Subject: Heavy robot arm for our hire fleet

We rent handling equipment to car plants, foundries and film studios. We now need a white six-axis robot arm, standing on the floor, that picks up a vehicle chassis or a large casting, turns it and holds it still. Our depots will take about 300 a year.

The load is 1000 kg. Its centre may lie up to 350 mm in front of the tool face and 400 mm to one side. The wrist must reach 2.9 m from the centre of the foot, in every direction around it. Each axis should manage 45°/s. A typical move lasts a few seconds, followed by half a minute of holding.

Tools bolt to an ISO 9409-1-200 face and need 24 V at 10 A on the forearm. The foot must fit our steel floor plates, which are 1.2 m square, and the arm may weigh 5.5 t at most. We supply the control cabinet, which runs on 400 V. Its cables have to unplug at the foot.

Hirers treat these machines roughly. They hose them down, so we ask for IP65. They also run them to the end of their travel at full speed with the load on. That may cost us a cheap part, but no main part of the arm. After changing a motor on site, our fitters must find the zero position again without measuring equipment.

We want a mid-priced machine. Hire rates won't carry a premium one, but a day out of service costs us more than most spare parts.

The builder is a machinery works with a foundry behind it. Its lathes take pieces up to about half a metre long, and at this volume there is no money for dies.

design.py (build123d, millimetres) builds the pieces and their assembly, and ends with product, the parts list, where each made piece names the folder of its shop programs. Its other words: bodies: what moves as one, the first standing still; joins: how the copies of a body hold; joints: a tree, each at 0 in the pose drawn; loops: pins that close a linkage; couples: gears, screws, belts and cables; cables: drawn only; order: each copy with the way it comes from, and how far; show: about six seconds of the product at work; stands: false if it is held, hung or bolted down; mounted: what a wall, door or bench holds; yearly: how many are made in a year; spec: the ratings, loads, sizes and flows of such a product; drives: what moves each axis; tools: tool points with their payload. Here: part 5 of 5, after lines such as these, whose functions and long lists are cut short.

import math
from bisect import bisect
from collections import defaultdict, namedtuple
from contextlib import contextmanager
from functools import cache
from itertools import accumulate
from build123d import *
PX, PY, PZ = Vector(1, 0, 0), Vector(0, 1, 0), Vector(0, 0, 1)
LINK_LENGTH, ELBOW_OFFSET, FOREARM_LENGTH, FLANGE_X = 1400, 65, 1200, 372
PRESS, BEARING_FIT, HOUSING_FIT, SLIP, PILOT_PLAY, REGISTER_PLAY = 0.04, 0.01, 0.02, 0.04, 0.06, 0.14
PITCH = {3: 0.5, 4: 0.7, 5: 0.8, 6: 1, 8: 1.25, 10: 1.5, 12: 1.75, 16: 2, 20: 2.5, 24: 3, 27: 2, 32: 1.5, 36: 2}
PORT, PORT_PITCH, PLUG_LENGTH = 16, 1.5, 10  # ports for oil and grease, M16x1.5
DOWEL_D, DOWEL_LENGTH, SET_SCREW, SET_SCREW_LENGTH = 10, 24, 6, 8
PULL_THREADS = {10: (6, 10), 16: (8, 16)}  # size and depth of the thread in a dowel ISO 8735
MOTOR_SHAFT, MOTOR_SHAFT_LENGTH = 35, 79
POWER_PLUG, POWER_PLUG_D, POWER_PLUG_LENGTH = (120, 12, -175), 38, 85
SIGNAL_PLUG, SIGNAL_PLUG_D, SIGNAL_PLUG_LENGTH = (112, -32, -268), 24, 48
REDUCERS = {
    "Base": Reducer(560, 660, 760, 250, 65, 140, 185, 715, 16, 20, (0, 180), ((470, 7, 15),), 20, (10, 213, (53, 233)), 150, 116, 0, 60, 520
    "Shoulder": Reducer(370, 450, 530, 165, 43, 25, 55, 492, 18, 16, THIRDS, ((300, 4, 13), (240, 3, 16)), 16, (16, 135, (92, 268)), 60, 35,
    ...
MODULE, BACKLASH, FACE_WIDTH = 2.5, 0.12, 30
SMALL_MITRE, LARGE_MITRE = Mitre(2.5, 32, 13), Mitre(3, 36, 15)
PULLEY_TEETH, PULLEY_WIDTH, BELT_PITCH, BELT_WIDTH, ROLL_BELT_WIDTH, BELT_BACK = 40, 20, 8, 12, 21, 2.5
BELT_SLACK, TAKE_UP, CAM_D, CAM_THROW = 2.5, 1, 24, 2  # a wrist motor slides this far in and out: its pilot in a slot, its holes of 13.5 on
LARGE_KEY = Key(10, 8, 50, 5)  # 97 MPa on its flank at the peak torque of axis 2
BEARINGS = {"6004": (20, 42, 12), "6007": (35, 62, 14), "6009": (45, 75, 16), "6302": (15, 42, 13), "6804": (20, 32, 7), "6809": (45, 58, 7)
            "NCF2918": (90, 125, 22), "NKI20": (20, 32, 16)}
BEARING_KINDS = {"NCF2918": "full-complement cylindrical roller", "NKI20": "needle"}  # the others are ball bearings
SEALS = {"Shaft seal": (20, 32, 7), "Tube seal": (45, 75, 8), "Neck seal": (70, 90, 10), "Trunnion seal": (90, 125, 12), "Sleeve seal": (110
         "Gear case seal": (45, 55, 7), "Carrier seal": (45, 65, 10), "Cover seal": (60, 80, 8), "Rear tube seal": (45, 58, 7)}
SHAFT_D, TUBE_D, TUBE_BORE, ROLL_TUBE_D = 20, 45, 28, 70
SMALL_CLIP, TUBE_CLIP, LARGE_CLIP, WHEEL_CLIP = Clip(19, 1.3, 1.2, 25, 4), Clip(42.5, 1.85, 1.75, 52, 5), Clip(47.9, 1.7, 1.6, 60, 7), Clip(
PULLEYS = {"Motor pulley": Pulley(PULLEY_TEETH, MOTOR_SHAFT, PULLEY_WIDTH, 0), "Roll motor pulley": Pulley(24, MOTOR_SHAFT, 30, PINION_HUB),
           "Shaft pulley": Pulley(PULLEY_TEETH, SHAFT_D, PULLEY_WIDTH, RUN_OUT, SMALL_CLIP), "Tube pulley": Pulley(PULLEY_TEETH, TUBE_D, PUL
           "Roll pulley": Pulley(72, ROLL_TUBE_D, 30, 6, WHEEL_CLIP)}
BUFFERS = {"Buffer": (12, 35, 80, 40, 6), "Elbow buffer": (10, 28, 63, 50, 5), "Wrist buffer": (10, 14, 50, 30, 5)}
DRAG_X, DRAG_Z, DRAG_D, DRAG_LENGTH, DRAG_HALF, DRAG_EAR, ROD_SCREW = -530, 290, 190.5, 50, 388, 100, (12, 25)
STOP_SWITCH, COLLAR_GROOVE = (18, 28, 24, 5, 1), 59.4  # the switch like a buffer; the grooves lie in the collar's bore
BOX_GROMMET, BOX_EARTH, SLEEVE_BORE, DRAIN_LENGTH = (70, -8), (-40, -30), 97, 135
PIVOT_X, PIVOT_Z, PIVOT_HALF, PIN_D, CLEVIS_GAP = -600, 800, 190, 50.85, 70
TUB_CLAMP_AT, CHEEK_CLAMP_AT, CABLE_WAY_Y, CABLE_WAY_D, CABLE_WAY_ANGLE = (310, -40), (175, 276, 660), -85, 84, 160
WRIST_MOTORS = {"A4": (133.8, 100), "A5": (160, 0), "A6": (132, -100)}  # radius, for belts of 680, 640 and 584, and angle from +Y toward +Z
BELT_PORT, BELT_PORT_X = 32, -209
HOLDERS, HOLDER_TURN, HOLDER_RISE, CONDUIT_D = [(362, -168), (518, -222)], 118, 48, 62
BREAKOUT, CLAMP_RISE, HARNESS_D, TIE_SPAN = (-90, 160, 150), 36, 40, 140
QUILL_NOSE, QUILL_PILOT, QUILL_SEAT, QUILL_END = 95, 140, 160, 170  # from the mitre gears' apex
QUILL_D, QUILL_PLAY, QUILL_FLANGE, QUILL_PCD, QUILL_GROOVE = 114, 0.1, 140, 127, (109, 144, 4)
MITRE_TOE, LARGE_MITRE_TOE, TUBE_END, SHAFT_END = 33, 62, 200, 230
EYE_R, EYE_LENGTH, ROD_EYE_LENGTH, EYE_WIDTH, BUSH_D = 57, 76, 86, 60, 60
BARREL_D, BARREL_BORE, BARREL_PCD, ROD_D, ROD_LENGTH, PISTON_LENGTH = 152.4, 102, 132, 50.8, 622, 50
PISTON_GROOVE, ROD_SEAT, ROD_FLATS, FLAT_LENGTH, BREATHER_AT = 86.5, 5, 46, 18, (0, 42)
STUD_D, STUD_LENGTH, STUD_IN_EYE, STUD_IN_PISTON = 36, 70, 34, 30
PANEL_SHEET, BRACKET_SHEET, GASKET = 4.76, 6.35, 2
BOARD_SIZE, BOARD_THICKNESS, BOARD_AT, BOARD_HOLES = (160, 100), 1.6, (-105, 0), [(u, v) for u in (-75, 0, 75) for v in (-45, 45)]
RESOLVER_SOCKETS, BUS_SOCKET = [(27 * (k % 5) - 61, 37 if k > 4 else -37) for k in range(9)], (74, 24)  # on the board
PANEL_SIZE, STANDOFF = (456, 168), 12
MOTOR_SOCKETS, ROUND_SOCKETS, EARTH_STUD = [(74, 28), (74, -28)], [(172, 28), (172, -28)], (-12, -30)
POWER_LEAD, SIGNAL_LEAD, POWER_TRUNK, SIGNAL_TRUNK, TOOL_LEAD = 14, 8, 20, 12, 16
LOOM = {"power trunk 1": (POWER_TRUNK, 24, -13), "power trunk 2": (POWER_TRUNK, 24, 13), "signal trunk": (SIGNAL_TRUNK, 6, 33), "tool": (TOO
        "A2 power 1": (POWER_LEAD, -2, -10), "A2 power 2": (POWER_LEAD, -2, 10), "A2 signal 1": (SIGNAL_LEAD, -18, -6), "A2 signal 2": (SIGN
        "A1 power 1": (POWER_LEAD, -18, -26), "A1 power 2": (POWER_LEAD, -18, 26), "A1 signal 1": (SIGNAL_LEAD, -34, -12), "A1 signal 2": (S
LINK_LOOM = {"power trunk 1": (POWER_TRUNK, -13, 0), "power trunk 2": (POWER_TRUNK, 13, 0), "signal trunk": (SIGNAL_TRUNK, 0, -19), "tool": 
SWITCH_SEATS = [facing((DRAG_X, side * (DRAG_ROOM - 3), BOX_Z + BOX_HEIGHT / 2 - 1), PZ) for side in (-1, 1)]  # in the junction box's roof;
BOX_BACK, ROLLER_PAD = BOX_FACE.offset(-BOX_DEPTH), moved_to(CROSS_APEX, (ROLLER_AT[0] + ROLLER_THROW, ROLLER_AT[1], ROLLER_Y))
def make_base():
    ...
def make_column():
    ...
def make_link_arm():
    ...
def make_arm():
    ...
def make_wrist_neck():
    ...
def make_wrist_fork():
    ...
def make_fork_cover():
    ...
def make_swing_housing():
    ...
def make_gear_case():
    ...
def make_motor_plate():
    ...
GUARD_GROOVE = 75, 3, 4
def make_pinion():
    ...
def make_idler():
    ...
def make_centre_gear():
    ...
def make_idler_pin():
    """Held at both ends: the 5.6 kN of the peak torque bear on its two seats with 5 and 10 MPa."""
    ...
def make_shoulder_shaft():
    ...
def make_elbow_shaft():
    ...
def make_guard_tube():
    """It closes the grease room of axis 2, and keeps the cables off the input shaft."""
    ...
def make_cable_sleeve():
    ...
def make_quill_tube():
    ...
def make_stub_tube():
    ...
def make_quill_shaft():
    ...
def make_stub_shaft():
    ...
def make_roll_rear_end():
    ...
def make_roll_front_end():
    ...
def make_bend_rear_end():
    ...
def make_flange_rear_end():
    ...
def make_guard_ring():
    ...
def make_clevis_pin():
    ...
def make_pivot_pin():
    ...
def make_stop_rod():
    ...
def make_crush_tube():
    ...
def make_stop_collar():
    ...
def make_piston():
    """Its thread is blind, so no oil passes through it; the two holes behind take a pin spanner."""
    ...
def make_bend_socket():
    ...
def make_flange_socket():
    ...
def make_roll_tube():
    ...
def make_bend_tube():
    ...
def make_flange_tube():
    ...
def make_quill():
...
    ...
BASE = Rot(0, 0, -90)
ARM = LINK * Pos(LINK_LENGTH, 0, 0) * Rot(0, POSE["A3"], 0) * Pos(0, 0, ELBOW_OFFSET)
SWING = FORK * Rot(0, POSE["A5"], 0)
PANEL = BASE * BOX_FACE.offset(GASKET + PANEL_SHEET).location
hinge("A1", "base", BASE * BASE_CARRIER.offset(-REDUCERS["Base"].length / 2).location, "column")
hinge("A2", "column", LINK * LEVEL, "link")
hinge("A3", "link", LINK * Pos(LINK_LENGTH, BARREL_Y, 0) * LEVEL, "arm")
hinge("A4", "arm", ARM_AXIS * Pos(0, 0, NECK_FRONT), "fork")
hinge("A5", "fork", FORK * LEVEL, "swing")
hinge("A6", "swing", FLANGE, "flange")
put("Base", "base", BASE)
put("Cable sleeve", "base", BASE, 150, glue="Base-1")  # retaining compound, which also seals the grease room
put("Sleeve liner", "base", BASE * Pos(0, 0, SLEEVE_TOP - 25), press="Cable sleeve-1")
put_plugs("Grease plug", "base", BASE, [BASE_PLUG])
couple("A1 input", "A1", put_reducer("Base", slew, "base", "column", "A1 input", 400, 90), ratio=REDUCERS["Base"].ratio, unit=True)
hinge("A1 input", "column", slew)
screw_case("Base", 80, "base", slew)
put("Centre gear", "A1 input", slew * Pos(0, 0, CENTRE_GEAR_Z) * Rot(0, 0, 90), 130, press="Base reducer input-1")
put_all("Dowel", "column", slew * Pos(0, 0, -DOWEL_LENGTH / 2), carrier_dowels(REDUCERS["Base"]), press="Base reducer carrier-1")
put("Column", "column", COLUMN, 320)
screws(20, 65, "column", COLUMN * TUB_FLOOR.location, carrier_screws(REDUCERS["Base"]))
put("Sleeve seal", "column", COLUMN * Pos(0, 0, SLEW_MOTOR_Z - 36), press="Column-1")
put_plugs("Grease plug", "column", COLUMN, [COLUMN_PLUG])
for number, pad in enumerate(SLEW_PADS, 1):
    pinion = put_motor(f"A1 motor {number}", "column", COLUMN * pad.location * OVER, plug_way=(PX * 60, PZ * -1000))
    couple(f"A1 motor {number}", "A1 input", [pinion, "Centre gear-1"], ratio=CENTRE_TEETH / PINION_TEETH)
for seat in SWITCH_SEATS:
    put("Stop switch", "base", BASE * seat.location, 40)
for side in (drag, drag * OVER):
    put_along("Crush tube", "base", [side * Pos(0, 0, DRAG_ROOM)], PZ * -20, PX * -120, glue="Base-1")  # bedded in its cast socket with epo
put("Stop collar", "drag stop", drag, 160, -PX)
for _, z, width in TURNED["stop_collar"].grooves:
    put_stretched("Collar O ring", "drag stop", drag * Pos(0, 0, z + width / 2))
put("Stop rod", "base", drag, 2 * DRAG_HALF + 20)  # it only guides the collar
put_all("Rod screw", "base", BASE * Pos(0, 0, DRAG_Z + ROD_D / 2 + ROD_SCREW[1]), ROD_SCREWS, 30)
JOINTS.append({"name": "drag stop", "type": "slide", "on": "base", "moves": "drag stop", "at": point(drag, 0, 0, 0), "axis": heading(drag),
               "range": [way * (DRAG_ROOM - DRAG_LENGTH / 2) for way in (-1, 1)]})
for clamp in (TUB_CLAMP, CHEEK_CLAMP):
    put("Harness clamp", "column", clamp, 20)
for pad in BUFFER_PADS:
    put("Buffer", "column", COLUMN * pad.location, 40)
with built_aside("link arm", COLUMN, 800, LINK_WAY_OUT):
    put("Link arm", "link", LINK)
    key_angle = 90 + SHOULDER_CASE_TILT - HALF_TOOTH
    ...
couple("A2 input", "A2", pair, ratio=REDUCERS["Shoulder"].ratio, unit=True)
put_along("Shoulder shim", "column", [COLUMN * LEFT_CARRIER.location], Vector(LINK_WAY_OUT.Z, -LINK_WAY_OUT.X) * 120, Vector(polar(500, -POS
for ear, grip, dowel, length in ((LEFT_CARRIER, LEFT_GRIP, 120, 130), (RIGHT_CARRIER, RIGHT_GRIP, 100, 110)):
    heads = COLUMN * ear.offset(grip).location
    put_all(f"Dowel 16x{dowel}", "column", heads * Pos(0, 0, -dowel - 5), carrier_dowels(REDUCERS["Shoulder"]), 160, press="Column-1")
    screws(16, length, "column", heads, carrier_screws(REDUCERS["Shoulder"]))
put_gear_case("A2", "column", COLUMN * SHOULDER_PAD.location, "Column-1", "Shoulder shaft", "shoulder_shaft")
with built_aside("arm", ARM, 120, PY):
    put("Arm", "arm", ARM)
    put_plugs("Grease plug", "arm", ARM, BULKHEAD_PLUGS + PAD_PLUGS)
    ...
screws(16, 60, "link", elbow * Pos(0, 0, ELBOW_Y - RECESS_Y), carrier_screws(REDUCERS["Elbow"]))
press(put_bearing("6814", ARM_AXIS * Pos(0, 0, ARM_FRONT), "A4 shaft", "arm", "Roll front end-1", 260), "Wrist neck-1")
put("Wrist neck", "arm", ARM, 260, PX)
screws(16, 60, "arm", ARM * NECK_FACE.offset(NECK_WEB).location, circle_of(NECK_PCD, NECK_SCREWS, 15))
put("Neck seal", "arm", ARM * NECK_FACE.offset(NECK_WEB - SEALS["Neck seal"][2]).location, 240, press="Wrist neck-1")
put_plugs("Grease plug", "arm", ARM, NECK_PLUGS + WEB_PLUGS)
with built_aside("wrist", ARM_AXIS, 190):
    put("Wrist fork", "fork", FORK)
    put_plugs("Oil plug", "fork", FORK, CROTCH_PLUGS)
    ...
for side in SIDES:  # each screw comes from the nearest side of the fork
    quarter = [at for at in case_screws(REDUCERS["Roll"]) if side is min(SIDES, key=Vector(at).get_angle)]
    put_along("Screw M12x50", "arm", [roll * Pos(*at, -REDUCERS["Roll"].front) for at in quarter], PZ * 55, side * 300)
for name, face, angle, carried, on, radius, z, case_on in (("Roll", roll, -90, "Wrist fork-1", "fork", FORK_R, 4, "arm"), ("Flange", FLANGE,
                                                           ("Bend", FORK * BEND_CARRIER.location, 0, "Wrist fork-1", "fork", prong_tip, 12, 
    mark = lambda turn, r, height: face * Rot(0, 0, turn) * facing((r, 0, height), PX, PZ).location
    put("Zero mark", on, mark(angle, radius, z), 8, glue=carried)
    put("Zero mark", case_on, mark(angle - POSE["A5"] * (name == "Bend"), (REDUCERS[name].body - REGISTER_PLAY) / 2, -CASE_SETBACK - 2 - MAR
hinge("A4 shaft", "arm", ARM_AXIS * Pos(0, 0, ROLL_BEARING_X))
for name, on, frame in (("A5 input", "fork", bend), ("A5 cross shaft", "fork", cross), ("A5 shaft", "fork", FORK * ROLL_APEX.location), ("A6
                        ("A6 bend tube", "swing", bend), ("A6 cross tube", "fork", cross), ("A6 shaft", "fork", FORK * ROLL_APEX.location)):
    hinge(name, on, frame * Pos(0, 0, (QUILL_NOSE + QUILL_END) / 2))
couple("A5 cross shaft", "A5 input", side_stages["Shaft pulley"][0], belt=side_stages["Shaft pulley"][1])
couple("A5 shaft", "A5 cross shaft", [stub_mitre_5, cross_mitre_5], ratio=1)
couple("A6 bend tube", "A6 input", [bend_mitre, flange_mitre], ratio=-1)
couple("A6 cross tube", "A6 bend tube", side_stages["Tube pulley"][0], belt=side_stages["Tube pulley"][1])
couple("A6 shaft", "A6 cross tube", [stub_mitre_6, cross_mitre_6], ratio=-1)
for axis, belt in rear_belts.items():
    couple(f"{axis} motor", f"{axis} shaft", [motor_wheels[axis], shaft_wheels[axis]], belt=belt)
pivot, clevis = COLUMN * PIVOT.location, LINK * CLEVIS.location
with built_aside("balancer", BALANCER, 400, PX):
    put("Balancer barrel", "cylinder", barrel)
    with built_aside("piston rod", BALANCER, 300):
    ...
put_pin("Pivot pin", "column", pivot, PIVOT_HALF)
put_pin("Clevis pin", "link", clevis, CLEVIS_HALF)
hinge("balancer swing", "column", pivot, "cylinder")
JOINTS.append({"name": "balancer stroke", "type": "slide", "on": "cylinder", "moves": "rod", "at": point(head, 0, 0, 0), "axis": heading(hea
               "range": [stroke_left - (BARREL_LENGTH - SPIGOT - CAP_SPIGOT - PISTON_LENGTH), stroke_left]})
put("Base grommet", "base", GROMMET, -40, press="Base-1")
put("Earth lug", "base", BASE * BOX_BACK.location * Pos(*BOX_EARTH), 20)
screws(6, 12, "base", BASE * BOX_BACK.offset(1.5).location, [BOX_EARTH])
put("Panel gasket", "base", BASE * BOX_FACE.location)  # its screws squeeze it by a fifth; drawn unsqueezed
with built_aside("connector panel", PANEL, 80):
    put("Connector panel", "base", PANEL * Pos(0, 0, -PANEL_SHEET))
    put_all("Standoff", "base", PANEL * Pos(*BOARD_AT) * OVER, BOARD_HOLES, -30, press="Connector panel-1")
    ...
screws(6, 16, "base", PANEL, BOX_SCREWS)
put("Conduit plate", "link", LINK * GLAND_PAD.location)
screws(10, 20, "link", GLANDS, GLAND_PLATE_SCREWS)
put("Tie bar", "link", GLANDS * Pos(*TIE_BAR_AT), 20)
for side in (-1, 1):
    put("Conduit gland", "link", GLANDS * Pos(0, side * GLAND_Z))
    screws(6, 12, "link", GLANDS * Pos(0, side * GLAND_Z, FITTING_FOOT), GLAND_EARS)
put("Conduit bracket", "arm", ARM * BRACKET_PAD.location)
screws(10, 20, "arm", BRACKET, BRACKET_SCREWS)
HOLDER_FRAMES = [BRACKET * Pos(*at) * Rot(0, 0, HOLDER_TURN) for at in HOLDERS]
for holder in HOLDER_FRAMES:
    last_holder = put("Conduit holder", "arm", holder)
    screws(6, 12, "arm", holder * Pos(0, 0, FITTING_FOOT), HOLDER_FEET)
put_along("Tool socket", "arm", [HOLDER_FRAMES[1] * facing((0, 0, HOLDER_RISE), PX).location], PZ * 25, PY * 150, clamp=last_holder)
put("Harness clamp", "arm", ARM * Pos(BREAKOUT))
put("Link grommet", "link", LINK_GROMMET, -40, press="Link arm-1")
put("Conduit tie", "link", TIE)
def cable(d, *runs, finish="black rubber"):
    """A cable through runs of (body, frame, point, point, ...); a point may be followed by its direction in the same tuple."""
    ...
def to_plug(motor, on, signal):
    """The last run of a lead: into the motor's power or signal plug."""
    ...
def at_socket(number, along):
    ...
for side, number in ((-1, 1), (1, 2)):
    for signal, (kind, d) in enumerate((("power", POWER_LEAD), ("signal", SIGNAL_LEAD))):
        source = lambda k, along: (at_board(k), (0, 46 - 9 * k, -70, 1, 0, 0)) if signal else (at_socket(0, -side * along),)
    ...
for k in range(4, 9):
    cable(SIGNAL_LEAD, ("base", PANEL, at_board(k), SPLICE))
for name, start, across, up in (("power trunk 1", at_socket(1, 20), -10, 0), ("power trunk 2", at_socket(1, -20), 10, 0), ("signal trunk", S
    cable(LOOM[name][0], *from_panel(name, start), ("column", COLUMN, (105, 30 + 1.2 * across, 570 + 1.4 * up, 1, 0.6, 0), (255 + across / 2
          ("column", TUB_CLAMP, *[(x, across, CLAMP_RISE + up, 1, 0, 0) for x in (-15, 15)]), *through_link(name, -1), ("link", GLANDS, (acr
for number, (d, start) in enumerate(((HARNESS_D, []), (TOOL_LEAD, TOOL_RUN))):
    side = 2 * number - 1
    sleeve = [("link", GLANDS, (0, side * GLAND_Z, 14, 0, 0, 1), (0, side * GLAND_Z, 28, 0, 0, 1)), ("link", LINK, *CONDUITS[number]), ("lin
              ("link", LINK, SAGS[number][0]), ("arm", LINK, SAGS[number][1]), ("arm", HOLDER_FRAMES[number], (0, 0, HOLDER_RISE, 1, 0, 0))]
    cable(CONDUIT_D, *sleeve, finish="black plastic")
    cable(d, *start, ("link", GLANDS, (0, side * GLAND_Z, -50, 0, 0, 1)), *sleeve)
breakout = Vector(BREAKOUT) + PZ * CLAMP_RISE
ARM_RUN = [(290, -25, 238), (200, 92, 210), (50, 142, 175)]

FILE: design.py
cable(HARNESS_D, ("arm", HOLDER_FRAMES[0], (0, 0, HOLDER_RISE, 1, 0, 0)), ("arm", ARM, *ARM_RUN, (*(breakout - PX * 20), -1, 0, 0)))
LEADS = {"A3 motor 1": [(-158, 208, 155), (-112, 330, 95)], "A3 motor 2": [(-152, 205, 172), (-60, 268, 140), (105, 312, 95)],
         "A4 motor": [(-205, 148, 200), (-275, 122, 205)], "A5 motor": [(-200, 168, 185), (-280, 150, 160)],
         "A6 motor": [(-200, 190, 172), (-282, 225, 125), (-285, 272, 0), (-285, 240, -110), (-285, 130, -200)]}
for motor, way in LEADS.items():
    for signal, d in enumerate((POWER_LEAD, SIGNAL_LEAD)):
        cable(d, ("arm", ARM, (*(breakout - PX * 20), -1, 0, 0), *[(x - 12 * signal, y + 8 * signal, z + 10 * signal) for x, y, z in way]), to_plug(motor, "arm", signal))
cable(10, ("arm", HOLDER_FRAMES[0], (0, 0, HOLDER_RISE + 25, 1, 0, 0)), ("arm", ARM, *[(x, y, z + 25) for x, y, z in ARM_RUN], (*(breakout + (20, 0, 12)), -1, 0, -0.2)),
      ("arm", ARM, (-200, 172, 205), (-272, 165, 245), (-300, 118, 272), (-250, 112, 262), (-190, 146, 212), (*(breakout - PX * 20), 1, 0, 0)),
      finish="blue plastic")  # a spare lead on the harness, tied off in a loop; its run in the conduit is left out
cable(SIGNAL_LEAD, ("base", PANEL, (*ROUND_SOCKETS[1], -16, 0, 0, -1), (120, -52, -55, -1, 0, 0), (20, -52, -55, -1, 0, 0), (BOARD_AT[0] + BUS_SOCKET[0], -BUS_SOCKET[1], -STANDOFF - 9, 0, 0, 1)))
for seat, *run in ((SWITCH_SEATS[0], (161, 46, -40, 1, 0, 0), (176, 46, -40, 1, 0, 0), (192, 22, -40, 0, -1, 0), (179, -28, -16, 0, 0, 1)),
                   (SWITCH_SEATS[1], (-125, 49, -28, 1, 0, 0), (172, 50, -28, 1, 0, 0), (192, 28, -28, 0, -1, 0), (172, -21, -16, 0, 0, 1))):
    cable(4, ("base", BASE * seat.location, (0, 0, -STOP_SWITCH[1], 0, 0, -1)), ("base", PANEL, *run))
for number, *run in ((0, (4, 2, -42, -0.5, -0.9, 0), (EARTH_STUD[0], EARTH_STUD[1] + 6, -PANEL_SHEET - 3, 0, -1, 1)),
                     (1, (8, -29, -36, -1, 0, 0), (EARTH_STUD[0] + 6, EARTH_STUD[1], -PANEL_SHEET - 4.5, -1, 0, 1))):
    cable(5, ("base", PANEL, at_socket(number, -50), *run), finish="green plastic")
cable(5, ("base", PANEL, (EARTH_STUD[0], EARTH_STUD[1] - 6, -PANEL_SHEET - 1.5, 0, -1, -1), (-90, -50, -80, -1, 0, -1)),
      ("base", BASE * BOX_BACK.location, (BOX_EARTH[0] - 6, BOX_EARTH[1], 1.5, 1, 0, 0)), finish="green plastic")

# Torque at the joint: motors x 48 N m (119 peak) x ratio x 0.8, or the reducer's life rating and its limit for speeding up, where these are lower.
# Axis 2 bears up to 60, of which the balancer leaves it 27.
for axis, motor, rated, peak, speed, along_with in (("A1", "A1 motor 1", 17000, 43000, 58, None), ("A2", "A2 motor 1", 27000, 58000, 50, None), ("A3", "A3 motor 1", 26000, 52000, 50, None),
                                                    ("A4", "A4 motor", 9500, 17500, 60, None), ("A5", "A5 motor", 9500, 17500, 60, "A4"), ("A6", "A6 motor", 4500, 8700, 72, "A5")):
    DRIVES.append({"joint": axis, "by": MOTORS[motor][1], "rated": rated, "peak": peak, "speed": speed, "brake": True, **({"with": along_with} if along_with else {})})


# ---------------------------------------------------------------- Bill of pieces

def made(material, finish, *names):
    return {name: {"folder": name.lower().replace(" ", "_"), "material": material, "finish": finish} for name in names}


def bought(name, grams, finish="steel", material="steel", **more):
    return {"bought": name, "grams": grams, "finish": finish, "material": material, **more}


def thread(d, start, end, male=True, pitch=None):
    return {"male": male, "d": d, "pitch": pitch or PITCH[d], "from": list(start), "to": list(end)}


def stud(d, length, pitch=None):
    return [thread(d, (0, 0, 0), (0, 0, -length), pitch=pitch)]


def pull_dowel(d, length):
    size, depth = PULL_THREADS[d]
    return bought(f"hardened pull dowel ISO 8735 {d}x{length}", d * d * length // 170, threads=[thread(size, (0, 0, length), (0, 0, length - depth), False)])


def reducer_pieces(name, size):
    unit = f"cycloidal reducer {size.flange} mm {size.ratio}:1, discs {size.discs} wide, with main bearings and output seal"
    front, discs, _, _, wheels = levels(size)
    disc, bearing = size.carrier ** 2 * size.discs // 460, (race(size) ** 2 - journal(size) ** 2) * (front - discs) // 200
    grams = 1000 * size.kg - 2 * (disc + bearing)
    input_length = wheels + 18 + size.length + size.hub if size.hub else size.length + CENTRE_GEAR_Z + FACE_WIDTH
    ports, threads = ([thread(hole.thread, hole.at, hole.at - hole.up * hole.thread_depth, False, hole.pitch) for hole in holes] for holes in (case_threads(size), carrier_threads(size)))
    return {f"{name} reducer case": bought(unit, 0.44 * grams, WHITE, threads=ports), f"{name} reducer carrier": bought(unit, 0.54 * grams, "blackened steel", threads=threads),
            f"{name} reducer input": bought(unit, round((size.input ** 2 - size.bore ** 2) * input_length / 162)), f"{name} reducer bearing": bought(unit, bearing), f"{name} reducer disc": bought(unit, disc),
            f"{name} reducer seal": bought(unit, size.carrier / 2, "black rubber", "rubber FKM"), f"{name} O ring": {"bought": f"ORING {size.body - 5}x3"}}


WHITE, BLACK = "white paint", "#2e2e36 paint"
PAINTED_OVER = "M8x45", "M10x35", "M10x45", "M12x50", "M16x60", "M16x65", "M16x110", "M16x130"
MOTOR = "AC servo motor 400 V 7.5 kW 48 Nm with 24 V 80 Nm brake, resolver and thermistor"
PIECES = {
    **made("ductile iron", BLACK, "Base"),
    **made("ductile iron", WHITE, "Column", "Link arm", "Wrist neck", "Wrist fork", "Swing housing"),
    **made("aluminium A356", WHITE, "Arm", "Gear case", "Fork cover"),
    **made("aluminium 6061-T6", WHITE, "Motor plate"),
    **made("case-hardening steel 16MnCr5", "steel", "Pinion", "Idler", "Centre gear"),
    **made("alloy steel 42CrMo4", "steel", "Idler pin", "Shoulder shaft", "Elbow shaft", "Quill tube", "Stub tube", "Quill shaft", "Stub shaft"),
    **made("alloy steel 42CrMo4", "nickel", "Tool flange"),
    **made("structural steel S355", "steel", "Cable sleeve", "Guard tube", "Roll tube", "Roll rear end", "Roll front end", "Bend tube", "Bend rear end", "Bend socket",
           "Flange tube", "Flange rear end", "Flange socket"),
    **made("steel C45", "steel", "Quill"),
    **made("steel C45", "blackened steel", "Guard ring", "Stop collar"),
    **made("hardened shaft steel", "steel", "Clevis pin", "Pivot pin", "Piston rod", "Stop rod"),
    **made("structural steel S355", BLACK, "Balancer barrel", "Balancer cap", "Balancer head", "Balancer eye"),
    **made("structural steel S355", WHITE, "Rod eye"),
    **made("ductile iron", "cast iron", "Piston"),
    **made("stainless steel 304", "steel", "Shoulder shim", "Zero mark"),
    **made("mild steel S235", BLACK, "Conduit plate", "Conduit bracket", "Connector panel", "Crush tube"),
    **made("rubber NBR", "black rubber", "Panel gasket"),
    **made("FR4", "green", "Resolver board"),
    **made("steel C45", "steel", "Trunnion quill"),
    "Motor stator": bought(MOTOR, 25000, BLACK, threads=[thread(20, at, Vector(at) - PZ * 12, False, 1) for at in (POWER_PLUG, SIGNAL_PLUG)]),
    "Motor rotor": bought(MOTOR, 10000), "Motor brake": bought(MOTOR, 3500), "Motor resolver": bought(MOTOR, 300),
    "Power plug": bought("servo power plug size 1.5, 630 V 70 A", 300, "nickel", "zinc", threads=stud(20, 9, 1)),
    "Signal plug": bought("resolver plug M23, 12 poles", 90, "nickel", "zinc", threads=stud(20, 9, 1)),
    **{piece: entry for name, size in REDUCERS.items() for piece, entry in reducer_pieces(name, size).items()},
    **{f"Bearing {number} {ring}": {"bought": f"BEARING {number}"} if number in ("6004", "6804") else
       bought(f"{BEARING_KINDS.get(number, 'ball')} bearing {number}{'-2RS' * number.isdigit()} {bore}x{outside}x{width}", round((outside ** 2 - bore ** 2) * width / 450))
       for number, (bore, outside, width) in BEARINGS.items() for ring in ("inner", "outer")},
    **{piece: {"bought": "ISO4762 " + piece.split()[1], "finish": WHITE if piece.split()[1] in PAINTED_OVER else "zinc steel"} for piece in PLACES if piece.startswith("Screw")},
    **{piece: bought(f"hardened mitre gear m{size.module} z{size.teeth}, bore {bore} splined", grams) for piece, size, bore, grams in (
        ("Small tube mitre", SMALL_MITRE, TUBE_D, 850), ("Small shaft mitre", SMALL_MITRE, SHAFT_D, 500), ("Large tube mitre", LARGE_MITRE, TUBE_D, 950), ("Large shaft mitre", LARGE_MITRE, SHAFT_D, 900))},
    **{piece: bought(f"timing pulley {size.teeth}-8M, {size.width} wide, bore {size.bore} {'splined, flanged' if size.clip else 'keyed'}", grams)
       for (piece, size), grams in zip(PULLEYS.items(), (1000, 620, 1200, 1050, 5000))},
    **{piece: bought(f"high-power timing belt {length}-8M-{width}", length * width // 210, "black rubber", "rubber CR")
       for piece, length, width in (("Belt A4", 680, ROLL_BELT_WIDTH), ("Belt A5", 640, BELT_WIDTH), ("Belt A6", 584, BELT_WIDTH), ("Side belt", 968, BELT_WIDTH))},
    **{piece: bought(f"radial lip seal {bore}x{outside}x{width}", (outside ** 2 - bore ** 2) * width // 820, "black rubber", "rubber FKM") for piece, (bore, outside, width) in SEALS.items()},
    "Key 10": bought("parallel key DIN 6885 A 10x8x50", 30),
    "Cam screw": bought(f"eccentric cam screw M10, head {CAM_D}, throw {CAM_THROW}", 52, "blackened steel", threads=stud(10, 14)), "Washer M10": {"bought": "ISO7089 M10"},
    "Port plug": bought("blanking plug M32x1.5 with sealing ring", 14, "white plastic", "PA6", threads=stud(BELT_PORT, 12)),
    "Tension roller": bought("eccentric belt tension roller 60x20 with a sealed ball bearing", 400),
    "Circlip 20": bought("circlip DIN 471 20x1.2", 1.5, material="spring steel", flexible=True),
    "Circlip 45": bought("circlip DIN 471 45x1.75", 8, material="spring steel", flexible=True),
    "Circlip 70": bought("circlip DIN 471 70x2.5", 22, material="spring steel", flexible=True),
    "Circlip 50": bought("circlip SH-200 for a 2 in shaft", 10, material="spring steel", flexible=True),
    **{f"Dowel {d}x{length}": pull_dowel(d, length) for d, length in ((10, 55), (16, 100), (16, 120))},
    "Dowel": {"bought": f"ISO2338 {DOWEL_D}x{DOWEL_LENGTH}"}, "Set screw": {"bought": f"ISO4026 M{SET_SCREW}x{SET_SCREW_LENGTH}"},
    "Rod screw": {"bought": f"ISO4026 M{ROD_SCREW[0]}x{ROD_SCREW[1]}"},
    "Stud M36": bought(f"stud M36x2x{STUD_LENGTH}, class 10.9", 510, threads=stud(STUD_D, STUD_LENGTH)), "Earth nut": {"bought": "ISO4032 M6"}, "Standoff": {"bought": f"STANDOFF M3x{STANDOFF}"},
    "Piston seal": bought(f"hydraulic piston seal {BARREL_BORE}x{PISTON_GROOVE}, PTFE-faced, 400 bar", 16, "black rubber", "rubber NBR"),
    "Barrel O ring": {"bought": f"ORING {FACE_GROOVE[1] - 6}x3"}, "Quill O ring": {"bought": f"ORING {QUILL_GROOVE[0]}x3"}, "Guard O ring": {"bought": f"ORING {GUARD_GROOVE[0]}x3"},
    "Collar O ring": {"bought": "ORING 50x5"},
    "Stop switch": bought("inductive switch M18x1, short, flush, 5 mm range, normally closed, IP67, with sealing nut", 60, "nickel", "brass", threads=stud(STOP_SWITCH[0], STOP_SWITCH[1], 1)),
    "Carrier cap": bought("rubber-covered sealing cap 65x10", 24, "black rubber", "rubber NBR"),
    "Rod seal": bought("hydraulic rod seal 50.8x63.5x12 with back-up ring, 400 bar", 14, "black rubber", "rubber NBR"),
    "Rod wiper": bought("metal-cased rod wiper 50.8x60.3x7", 14, "black rubber", "rubber NBR"),
    "Rod bush": bought("bronze bush 50.8x57x30", 135, "bronze", "bronze"), "Eye bush": bought("self-lubricating bronze bush 50.8x60x68", 470, "bronze", "bronze"),
    "Breather": bought("sintered breather M8", 6, "bronze", "bronze", threads=stud(8, 8)),
    "Filling valve": bought("hydraulic test coupling with check valve, 630 bar, sealing stud M16x1.5", 95, "zinc steel", threads=stud(PORT, PORT_STUD, PORT_PITCH)),
    "Pressure gauge": bought("pressure gauge 50, 400 bar, sealing stud M16x1.5", 160, BLACK, threads=stud(PORT, PORT_STUD, PORT_PITCH)),
    "Relief valve": bought("sealed pressure relief valve, 280 bar, sealing stud M16x1.5", 190, "zinc steel", threads=stud(PORT, PORT_STUD, PORT_PITCH)),
    "Base grommet": bought("split multi-cable grommet for a hole of 97", 140, "black rubber", "rubber NBR"),
    "Link grommet": bought("split multi-cable grommet for a hole of 84", 110, "black rubber", "rubber NBR"),
    "Sleeve liner": bought("edge guard ring for a bore of 97", 45, "black rubber", "rubber NBR"),
    "Grease plug": bought("socket screw plug M16x1.5 with thread sealant", 13, WHITE, threads=stud(PORT, PLUG_LENGTH, PORT_PITCH)),
    "Oil plug": bought("magnetic screw plug M16x1.5 with thread sealant", 14, WHITE, threads=stud(PORT, PLUG_LENGTH, PORT_PITCH)),
    **{piece: bought(f"polyurethane stop buffer {d}x{height} on a steel plate, M{size}x{length}", d * d * height // 600, "black plastic" if piece == "Buffer" else WHITE, "TPU", threads=stud(size, length))
       for piece, (size, length, d, height, _) in BUFFERS.items()},
    "Accumulator": bought("hydraulic bladder accumulator 5 l 350 bar, sealing stud M27x2", 14000, BLACK, threads=stud(VESSEL_PORT, VESSEL_STUD)),
    "Accumulator clamp": bought("accumulator band clamp 2 x 140 on 152", 1100, BLACK),
    "Tie bar": bought("cable tie bar 210 on an M10 stud", 80, "black plastic", "PA6", threads=stud(10, 6)),
    "Conduit gland": bought("flanged conduit gland NW 56", 120, "black plastic", "PA6"), "Conduit holder": bought("conduit holder clamp NW 56", 150, "black plastic", "PA6"),
    "Conduit tie": bought("twin conduit clip NW 56", 160, "black plastic", "PA6"),
    "Tool socket": bought("tool supply socket 24 V 16 A with conduit end NW 56", 600, "black plastic", "PA6"),
    "Harness clamp": bought("cable clamp 40 on an M10 stud", 110, "zinc steel", threads=stud(10, 14)),
    "Motor socket": bought("heavy-duty modular connector size 24 B, five power modules and one for brakes, leading earth contact, 690 V 40 A, 70 A peak", 450, "grey paint", "aluminium"),
    "Round socket": bought("panel socket M23, 17 poles, 24 V", 70, "nickel", "brass", threads=stud(20, 16, 1.5)),
    "Socket nut": bought("ring locknut M20x1.5", 8, "nickel", "brass", threads=[thread(20, (0, 0, 5), (0, 0, 0), False, 1.5)]),
    "Earth lug": bought("earth ring terminal M6, 16 mm2", 1, "copper", "copper"),
}
for piece, (bore, outside, z) in HUBS.items():
    if "bought" in PIECES[piece]:
        PIECES[piece]["threads"] = [thread(SET_SCREW, (-outside / 2, 0, z), (-bore / 2, 0, z), False)]


def copies(piece, shape):
    return [place * shape for place in PLACES[piece]]


if __name__ == "__main__":
    assembly = Compound(children=[
        *copies("Base", make_base()),  # Base
        *copies("Column", make_column()),  # Column
        *copies("Link arm", make_link_arm()),  # Link arm
        *copies("Arm", make_arm()),  # Arm
        *copies("Wrist neck", make_wrist_neck()),  # Wrist neck
        *copies("Wrist fork", make_wrist_fork()),  # Wrist fork
        *copies("Fork cover", make_fork_cover()),  # Fork cover
        *copies("Swing housing", make_swing_housing()),  # Swing housing
        *copies("Gear case", make_gear_case()),  # Gear case
        *copies("Motor plate", make_motor_plate()),  # Motor plate
        *copies("Tool flange", make_tool_flange()),  # Tool flange
        *copies("Guard ring", make_guard_ring()),  # Guard ring
        *copies("Cable sleeve", make_cable_sleeve()),  # Cable sleeve
        *copies("Guard tube", make_guard_tube()),  # Guard tube
        *copies("Pinion", make_pinion()),  # Pinion
        *copies("Idler", make_idler()),  # Idler
        *copies("Idler pin", make_idler_pin()),  # Idler pin
        *copies("Centre gear", make_centre_gear()),  # Centre gear
        *copies("Shoulder shaft", make_shoulder_shaft()),  # Shoulder shaft
        *copies("Elbow shaft", make_elbow_shaft()),  # Elbow shaft
        *copies("Roll tube", make_roll_tube()),  # Roll tube

        *copies("Roll rear end", make_roll_rear_end()),  # Roll rear end
        *copies("Roll front end", make_roll_front_end()),  # Roll front end
        *copies("Bend tube", make_bend_tube()),  # Bend tube
        *copies("Bend rear end", make_bend_rear_end()),  # Bend rear end
        *copies("Bend socket", make_bend_socket()),  # Bend socket
        *copies("Flange tube", make_flange_tube()),  # Flange tube
        *copies("Flange rear end", make_flange_rear_end()),  # Flange rear end
        *copies("Flange socket", make_flange_socket()),  # Flange socket
        *copies("Quill", make_quill()),  # Quill
        *copies("Trunnion quill", make_trunnion_quill()),  # Trunnion quill
        *copies("Quill tube", make_quill_tube()),  # Quill tube
        *copies("Quill shaft", make_quill_shaft()),  # Quill shaft
        *copies("Stub tube", make_stub_tube()),  # Stub tube
        *copies("Stub shaft", make_stub_shaft()),  # Stub shaft
        *copies("Balancer barrel", make_balancer_barrel()),  # Balancer barrel
        *copies("Balancer cap", make_balancer_cap()),  # Balancer cap
        *copies("Balancer head", make_balancer_head()),  # Balancer head
        *copies("Balancer eye", make_balancer_eye()),  # Balancer eye
        *copies("Rod eye", make_rod_eye()),  # Rod eye
        *copies("Piston", make_piston()),  # Piston
        *copies("Piston rod", make_piston_rod()),  # Piston rod
        *copies("Clevis pin", make_clevis_pin()),  # Clevis pin
        *copies("Pivot pin", make_pivot_pin()),  # Pivot pin
        *copies("Stop rod", make_stop_rod()),  # Stop rod
        *copies("Stop collar", make_stop_collar()),  # Stop collar
        *copies("Crush tube", make_crush_tube()),  # Crush tube
        *copies("Shoulder shim", make_shoulder_shim()),  # Shoulder shim
        *copies("Zero mark", make_zero_mark()),  # Zero mark
        *copies("Conduit plate", make_conduit_plate()),  # Conduit plate
        *copies("Conduit bracket", make_conduit_bracket()),  # Conduit bracket
        *copies("Connector panel", make_connector_panel()),  # Connector panel
        *copies("Panel gasket", make_panel_gasket()),  # Panel gasket
        *copies("Resolver board", make_resolver_board()),  # Resolver board
        *copies("Motor stator", make_motor_stator()),  # Motor stator
        *copies("Motor rotor", make_motor_rotor()),  # Motor rotor
        *copies("Accumulator", make_accumulator()),  # Accumulator
        *copies("Accumulator clamp", make_accumulator_clamp()),  # Accumulator clamp
        *copies("Conduit gland", make_conduit_gland()),  # Conduit gland
        *copies("Conduit holder", make_conduit_holder()),  # Conduit holder
        *copies("Conduit tie", make_conduit_tie()),  # Conduit tie
        *copies("Tie bar", make_tie_bar()),  # Tie bar
        *copies("Tool socket", make_tool_socket()),  # Tool socket
        *copies("Harness clamp", make_harness_clamp()),  # Harness clamp
        *copies("Motor socket", make_motor_socket()),  # Motor socket
        *copies("Motor brake", make_ring(MOTOR_SHAFT + 1, 130, 50)),  # Motor brake
        *copies("Motor resolver", make_ring(MOTOR_SHAFT + 1, 70, 24)),  # Motor resolver
        *copies("Power plug", make_plug(POWER_PLUG_D, POWER_PLUG_LENGTH)),  # Power plug
        *copies("Signal plug", make_plug(SIGNAL_PLUG_D, SIGNAL_PLUG_LENGTH)),  # Signal plug
        *copies("Base reducer case", make_reducer_case(REDUCERS["Base"])),  # Base reducer case
        *copies("Base reducer carrier", make_reducer_carrier(REDUCERS["Base"])),  # Base reducer carrier
        *copies("Base reducer input", make_reducer_input(REDUCERS["Base"])),  # Base reducer input
        *copies("Base reducer disc", make_reducer_disc(REDUCERS["Base"])),  # Base reducer disc
        *copies("Base reducer bearing", make_main_bearing(REDUCERS["Base"])),  # Base reducer bearing
        *copies("Base reducer seal", make_output_seal(REDUCERS["Base"])),  # Base reducer seal
        *copies("Base O ring", make_o_ring(REDUCERS["Base"].body - 5, 3)),  # Base O ring
        *copies("Shoulder reducer case", make_reducer_case(REDUCERS["Shoulder"])),  # Shoulder reducer case
        *copies("Shoulder reducer carrier", make_reducer_carrier(REDUCERS["Shoulder"])),  # Shoulder reducer carrier
        *copies("Shoulder reducer input", make_reducer_input(REDUCERS["Shoulder"])),  # Shoulder reducer input
        *copies("Shoulder reducer disc", make_reducer_disc(REDUCERS["Shoulder"])),  # Shoulder reducer disc
        *copies("Shoulder reducer bearing", make_main_bearing(REDUCERS["Shoulder"])),  # Shoulder reducer bearing
        *copies("Shoulder reducer seal", make_output_seal(REDUCERS["Shoulder"])),  # Shoulder reducer seal
        *copies("Shoulder O ring", make_o_ring(REDUCERS["Shoulder"].body - 5, 3)),  # Shoulder O ring
        *copies("Elbow reducer case", make_reducer_case(REDUCERS["Elbow"])),  # Elbow reducer case
        *copies("Elbow reducer carrier", make_reducer_carrier(REDUCERS["Elbow"])),  # Elbow reducer carrier
        *copies("Elbow reducer input", make_reducer_input(REDUCERS["Elbow"])),  # Elbow reducer input
        *copies("Elbow reducer disc", make_reducer_disc(REDUCERS["Elbow"])),  # Elbow reducer disc
        *copies("Elbow reducer bearing", make_main_bearing(REDUCERS["Elbow"])),  # Elbow reducer bearing
        *copies("Elbow reducer seal", make_output_seal(REDUCERS["Elbow"])),  # Elbow reducer seal
        *copies("Elbow O ring", make_o_ring(REDUCERS["Elbow"].body - 5, 3)),  # Elbow O ring
        *copies("Roll reducer case", make_reducer_case(REDUCERS["Roll"])),  # Roll reducer case
        *copies("Roll reducer carrier", make_reducer_carrier(REDUCERS["Roll"])),  # Roll reducer carrier
        *copies("Roll reducer input", make_reducer_input(REDUCERS["Roll"])),  # Roll reducer input
        *copies("Roll reducer disc", make_reducer_disc(REDUCERS["Roll"])),  # Roll reducer disc
        *copies("Roll reducer bearing", make_main_bearing(REDUCERS["Roll"])),  # Roll reducer bearing
        *copies("Roll reducer seal", make_output_seal(REDUCERS["Roll"])),  # Roll reducer seal
        *copies("Roll O ring", make_o_ring(REDUCERS["Roll"].body - 5, 3)),  # Roll O ring
        *copies("Bend reducer case", make_reducer_case(REDUCERS["Bend"])),  # Bend reducer case
        *copies("Bend reducer carrier", make_reducer_carrier(REDUCERS["Bend"])),  # Bend reducer carrier
        *copies("Bend reducer input", make_reducer_input(REDUCERS["Bend"])),  # Bend reducer input
        *copies("Bend reducer disc", make_reducer_disc(REDUCERS["Bend"])),  # Bend reducer disc
        *copies("Bend reducer bearing", make_main_bearing(REDUCERS["Bend"])),  # Bend reducer bearing
        *copies("Bend reducer seal", make_output_seal(REDUCERS["Bend"])),  # Bend reducer seal
        *copies("Bend O ring", make_o_ring(REDUCERS["Bend"].body - 5, 3)),  # Bend O ring
        *copies("Flange reducer case", make_reducer_case(REDUCERS["Flange"])),  # Flange reducer case
        *copies("Flange reducer carrier", make_reducer_carrier(REDUCERS["Flange"])),  # Flange reducer carrier
        *copies("Flange reducer input", make_reducer_input(REDUCERS["Flange"])),  # Flange reducer input
        *copies("Flange reducer disc", make_reducer_disc(REDUCERS["Flange"])),  # Flange reducer disc
        *copies("Flange reducer bearing", make_main_bearing(REDUCERS["Flange"])),  # Flange reducer bearing
        *copies("Flange reducer seal", make_output_seal(REDUCERS["Flange"])),  # Flange reducer seal
        *copies("Flange O ring", make_o_ring(REDUCERS["Flange"].body - 5, 3)),  # Flange O ring
        *copies("Bearing 6004 inner", make_bearing("6004", "inner")),  # Bearing 6004 inner
        *copies("Bearing 6004 outer", make_bearing("6004", "outer")),  # Bearing 6004 outer
        *copies("Bearing 6007 inner", make_bearing("6007", "inner")),  # Bearing 6007 inner
        *copies("Bearing 6007 outer", make_bearing("6007", "outer")),  # Bearing 6007 outer
        *copies("Bearing 6804 inner", make_bearing("6804", "inner")),  # Bearing 6804 inner
        *copies("Bearing 6804 outer", make_bearing("6804", "outer")),  # Bearing 6804 outer
        *copies("Bearing 6809 inner", make_bearing("6809", "inner")),  # Bearing 6809 inner
        *copies("Bearing 6809 outer", make_bearing("6809", "outer")),  # Bearing 6809 outer
        *copies("Bearing 6814 inner", make_bearing("6814", "inner")),  # Bearing 6814 inner
        *copies("Bearing 6814 outer", make_bearing("6814", "outer")),  # Bearing 6814 outer
        *copies("Bearing NCF2918 inner", make_bearing("NCF2918", "inner")),  # Bearing NCF2918 inner
        *copies("Bearing NCF2918 outer", make_bearing("NCF2918", "outer")),  # Bearing NCF2918 outer
        *copies("Bearing 6009 inner", make_bearing("6009", "inner")),  # Bearing 6009 inner
        *copies("Bearing 6009 outer", make_bearing("6009", "outer")),  # Bearing 6009 outer
        *copies("Bearing 6302 inner", make_bearing("6302", "inner")),  # Bearing 6302 inner
        *copies("Bearing 6302 outer", make_bearing("6302", "outer")),  # Bearing 6302 outer
        *copies("Bearing NKI20 inner", make_bearing("NKI20", "inner")),  # Bearing NKI20 inner
        *copies("Bearing NKI20 outer", make_bearing("NKI20", "outer")),  # Bearing NKI20 outer
        *copies("Small tube mitre", make_mitre(SMALL_MITRE, TUBE_D, MITRE_TOE, QUILL_NOSE)),  # Small tube mitre
        *copies("Small shaft mitre", make_mitre(SMALL_MITRE, SHAFT_D, MITRE_TOE, LARGE_MITRE_TOE)),  # Small shaft mitre
        *copies("Large tube mitre", make_mitre(LARGE_MITRE, TUBE_D, LARGE_MITRE_TOE, QUILL_NOSE)),  # Large tube mitre
        *copies("Large shaft mitre", make_mitre(LARGE_MITRE, SHAFT_D, LARGE_MITRE_TOE, QUILL_NOSE, False)),  # Large shaft mitre
        *copies("Motor pulley", make_pulley("Motor pulley")),  # Motor pulley
        *copies("Roll motor pulley", make_pulley("Roll motor pulley")),  # Roll motor pulley
        *copies("Roll pulley", make_pulley("Roll pulley")),  # Roll pulley
        *copies("Tube pulley", make_pulley("Tube pulley")),  # Tube pulley
        *copies("Shaft pulley", make_pulley("Shaft pulley")),  # Shaft pulley
        *copies("Belt A4", make_belt(WRIST_MOTORS["A4"][0], (PULLEYS["Roll pulley"].teeth, PULLEYS["Roll motor pulley"].teeth), ROLL_BELT_WIDTH)),  # Belt A4
        *copies("Belt A5", make_belt(WRIST_MOTORS["A5"][0])),  # Belt A5
        *copies("Belt A6", make_belt(WRIST_MOTORS["A6"][0])),  # Belt A6
        *copies("Side belt", make_side_belt()),  # Side belt
        *copies("Tension roller", make_tension_roller()),  # Tension roller
        *copies("Cam screw", make_cam_screw()),  # Cam screw
        *copies("Washer M10", make_ring(10.5, 20, 2)),  # Washer M10
        *copies("Port plug", make_studded(BELT_PORT, 12, BELT_PORT + 6, 5, 1)),  # Port plug
        *copies("Key 10", make_key(LARGE_KEY)),  # Key 10
        *copies("Circlip 20", make_clip(SMALL_CLIP)),  # Circlip 20
        *copies("Circlip 45", make_clip(TUBE_CLIP)),  # Circlip 45
        *copies("Circlip 50", make_clip(LARGE_CLIP)),  # Circlip 50
        *copies("Dowel", make_dowel(DOWEL_D, 0, DOWEL_LENGTH)),  # Dowel
        *copies("Dowel 10x55", make_pull_dowel(10, 55)),  # Dowel 10x55
        *copies("Dowel 16x100", make_pull_dowel(16, 100)),  # Dowel 16x100
        *copies("Dowel 16x120", make_pull_dowel(16, 120)),  # Dowel 16x120
        *copies("Circlip 70", make_clip(WHEEL_CLIP)),  # Circlip 70
        *copies("Stud M36", make_dowel(STUD_D, -STUD_LENGTH, 0)),  # Stud M36
        *copies("Standoff", make_ring(3, 4.2, STANDOFF)),  # Standoff
        *copies("Piston seal", make_ring(PISTON_GROOVE, BARREL_BORE + 2, 4.7)),  # Piston seal
        *copies("Breather", make_studded(8, 8, 10, 7, 1)),  # Breather
        *copies("Filling valve", make_studded(PORT, PORT_STUD, 22, 32, 2)),  # Filling valve
        *copies("Relief valve", make_studded(PORT, PORT_STUD, 27, 45, 2)),  # Relief valve
        *copies("Pressure gauge", make_gauge()),  # Pressure gauge
        *copies("Base grommet", make_grommet(SLEEVE_BORE, LOOM.values())),  # Base grommet
        *copies("Link grommet", make_grommet(CABLE_WAY_D, LINK_LOOM.values())),  # Link grommet
        *copies("Sleeve liner", make_ring(SLEEVE_BORE - 8, SLEEVE_BORE + 1, 30)),  # Sleeve liner
        *copies("Earth nut", make_earth_nut()),  # Earth nut
        *copies("Barrel O ring", make_o_ring(FACE_GROOVE[1] - 6, 3)),  # Barrel O ring
        *copies("Quill O ring", make_o_ring(QUILL_GROOVE[0], 3)),  # Quill O ring
        *copies("Guard O ring", make_o_ring(GUARD_GROOVE[0], 3)),  # Guard O ring
        *copies("Collar O ring", make_o_ring(50, 5)),  # Collar O ring
        *copies("Stop switch", make_studded(*STOP_SWITCH)),  # Stop switch
        *copies("Gear case seal", make_ring(*SEALS["Gear case seal"])),  # Gear case seal
        *copies("Carrier seal", make_ring(*SEALS["Carrier seal"])),  # Carrier seal
        *copies("Carrier cap", make_carrier_cap()),  # Carrier cap
        *copies("Cover seal", make_ring(*SEALS["Cover seal"])),  # Cover seal
        *copies("Sleeve seal", make_ring(*SEALS["Sleeve seal"])),  # Sleeve seal
        *copies("Neck seal", make_ring(*SEALS["Neck seal"])),  # Neck seal
        *copies("Trunnion seal", make_ring(*SEALS["Trunnion seal"])),  # Trunnion seal
        *copies("Tube seal", make_ring(*SEALS["Tube seal"])),  # Tube seal
        *copies("Rear tube seal", make_ring(*SEALS["Rear tube seal"])),  # Rear tube seal
        *copies("Shaft seal", make_ring(*SEALS["Shaft seal"])),  # Shaft seal
        *copies("Rod seal", make_ring(ROD_D, ROD_SEAL[0], ROD_SEAL[2] - ROD_SEAL[1])),  # Rod seal
        *copies("Rod wiper", make_ring(ROD_D, ROD_WIPER[0], ROD_WIPER[2] - ROD_WIPER[1])),  # Rod wiper
        *copies("Rod bush", make_ring(ROD_D + PILOT_PLAY, ROD_BUSH[0], ROD_BUSH[2] - ROD_BUSH[1])),  # Rod bush
        *copies("Eye bush", make_ring(ROD_D + PILOT_PLAY, BUSH_D, CLEVIS_GAP - 2)),  # Eye bush
        *copies("Set screw", make_headless(SET_SCREW, SET_SCREW_LENGTH)),  # Set screw
        *copies("Rod screw", make_headless(*ROD_SCREW)),  # Rod screw
        *copies("Grease plug", make_headless(PORT, PLUG_LENGTH)),  # Grease plug
        *copies("Oil plug", make_headless(PORT, PLUG_LENGTH)),  # Oil plug
        *copies("Buffer", make_studded(*BUFFERS["Buffer"])),  # Buffer
        *copies("Elbow buffer", make_studded(*BUFFERS["Elbow buffer"])),  # Elbow buffer
        *copies("Wrist buffer", make_studded(*BUFFERS["Wrist buffer"])),  # Wrist buffer
        *copies("Round socket", make_studded(20, 16, 28, 22, 1)),  # Round socket
        *copies("Socket nut", make_ring(20, 27, 5)),  # Socket nut
        *copies("Earth lug", make_ring(6.4, 12, 1.5)),  # Earth lug
        *copies("Screw M3x8", make_screw(3, 8)),  # Screw M3x8
        *copies("Screw M4x10", make_screw(4, 10)),  # Screw M4x10
        *copies("Screw M6x12", make_screw(6, 12)),  # Screw M6x12
        *copies("Screw M6x16", make_screw(6, 16)),  # Screw M6x16
        *copies("Screw M6x20", make_screw(6, 20)),  # Screw M6x20
        *copies("Screw M8x20", make_screw(8, 20)),  # Screw M8x20
        *copies("Screw M8x45", make_screw(8, 45)),  # Screw M8x45
        *copies("Screw M10x20", make_screw(10, 20)),  # Screw M10x20
        *copies("Screw M10x35", make_screw(10, 35)),  # Screw M10x35
        *copies("Screw M10x45", make_screw(10, 45)),  # Screw M10x45
        *copies("Screw M10x50", make_screw(10, 50)),  # Screw M10x50
        *copies("Screw M10x80", make_screw(10, 80)),  # Screw M10x80
        *copies("Screw M12x40", make_screw(12, 40)),  # Screw M12x40
        *copies("Screw M12x50", make_screw(12, 50)),  # Screw M12x50
        *copies("Screw M16x35", make_screw(16, 35)),  # Screw M16x35
        *copies("Screw M16x60", make_screw(16, 60)),  # Screw M16x60
        *copies("Screw M16x65", make_screw(16, 65)),  # Screw M16x65
        *copies("Screw M16x110", make_screw(16, 110)),  # Screw M16x110
        *copies("Screw M16x130", make_screw(16, 130)),  # Screw M16x130
        *copies("Screw M16x180", make_screw(16, 180)),  # Screw M16x180
        *copies("Screw M20x65", make_screw(20, 65)),  # Screw M20x65
        *copies("Screw M20x80", make_screw(20, 80)),  # Screw M20x80
    ])

# Supply, from the controller cabinet, which is left out:
#   600 V drive link, nine inverters, 18 A rated and 50 A peak a motor: motor socket 1 and four 14 mm leads to the motors of axes 1 and 2;
#     motor socket 2, two 20 mm trunks and five 14 mm leads to those of axes 3 to 6
#   24 V brake supply, 1.2 A a brake: two cores in each motor's lead, switched by the cabinet's two brake contactors
#   24 V logic, 0.3 A, fused on the board: round socket 2 to the resolver board, whose nine converters each excite and read one resolver;
#     resolver and thermistor have four screened pairs a motor, in the 8 mm leads and the signal trunk
#   24 V tool supply, 16 A: round socket 1 and the 16 mm lead to the tool socket on the arm
#   Stop switches of axis 1: to round socket 2; when one opens, the cabinet cuts the drives' torque until it is reset
#   Earth: the motor sockets' leading contacts, and besides them the cabinet's lead, to the panel's stud and on to the base;
#     a core in each power lead earths its motor and the link that carries it.
#   The cabinet holds the fuses. The robot works in a fenced cell; the cabinet's and the pendant's stop buttons cut the drives' torque and let all brakes close.
product = {
    "name": "Six-axis heavy-payload robot arm",
    "yearly": 300,
    "pieces": PIECES,
    "bodies": BODIES,
    "joins": JOINS,
    "joints": JOINTS,
    "couples": COUPLES,
    "loops": [{"between": ["rod", "link"], "at": point(clevis, 0, 0, 0), "axis": heading(clevis)}],
    "drives": DRIVES,
    "tools": [{"on": "Tool flange-1", "at": point(SWING, FLANGE_X, 0, 0), "payload_kg": 1000}],
    "cables": CABLES,
    "order": ORDERS[0],
    "show": [{"move": {"A2": -40, "A3": -15, "A5": 55}, "seconds": 1.5}, {"move": {"A1": 60, "A4": 80, "A6": 120}, "seconds": 1.8},
             {"move": {"A2": -25, "A4": 0, "A5": 120, "A6": 240}, "seconds": 1.8}, {"move": {"A1": 0, "A2": 0, "A3": 0, "A5": 0, "A6": 350}, "seconds": 2}],
    "stands": False,
    "mounted": ["Base-1"],
    "spec": {"grams": 4690000, "volts": 400, "ip": 65, "mates": [["Tool flange-1", "PCD 200"]],
             "loads": [{"on": "Tool flange-1", "newtons": 9810, "way": [0, 0, -1], "at": point(SWING, FLANGE_X, 0, 0)}, {"in": "Balancer barrel-1", "bar": 280}]},
}
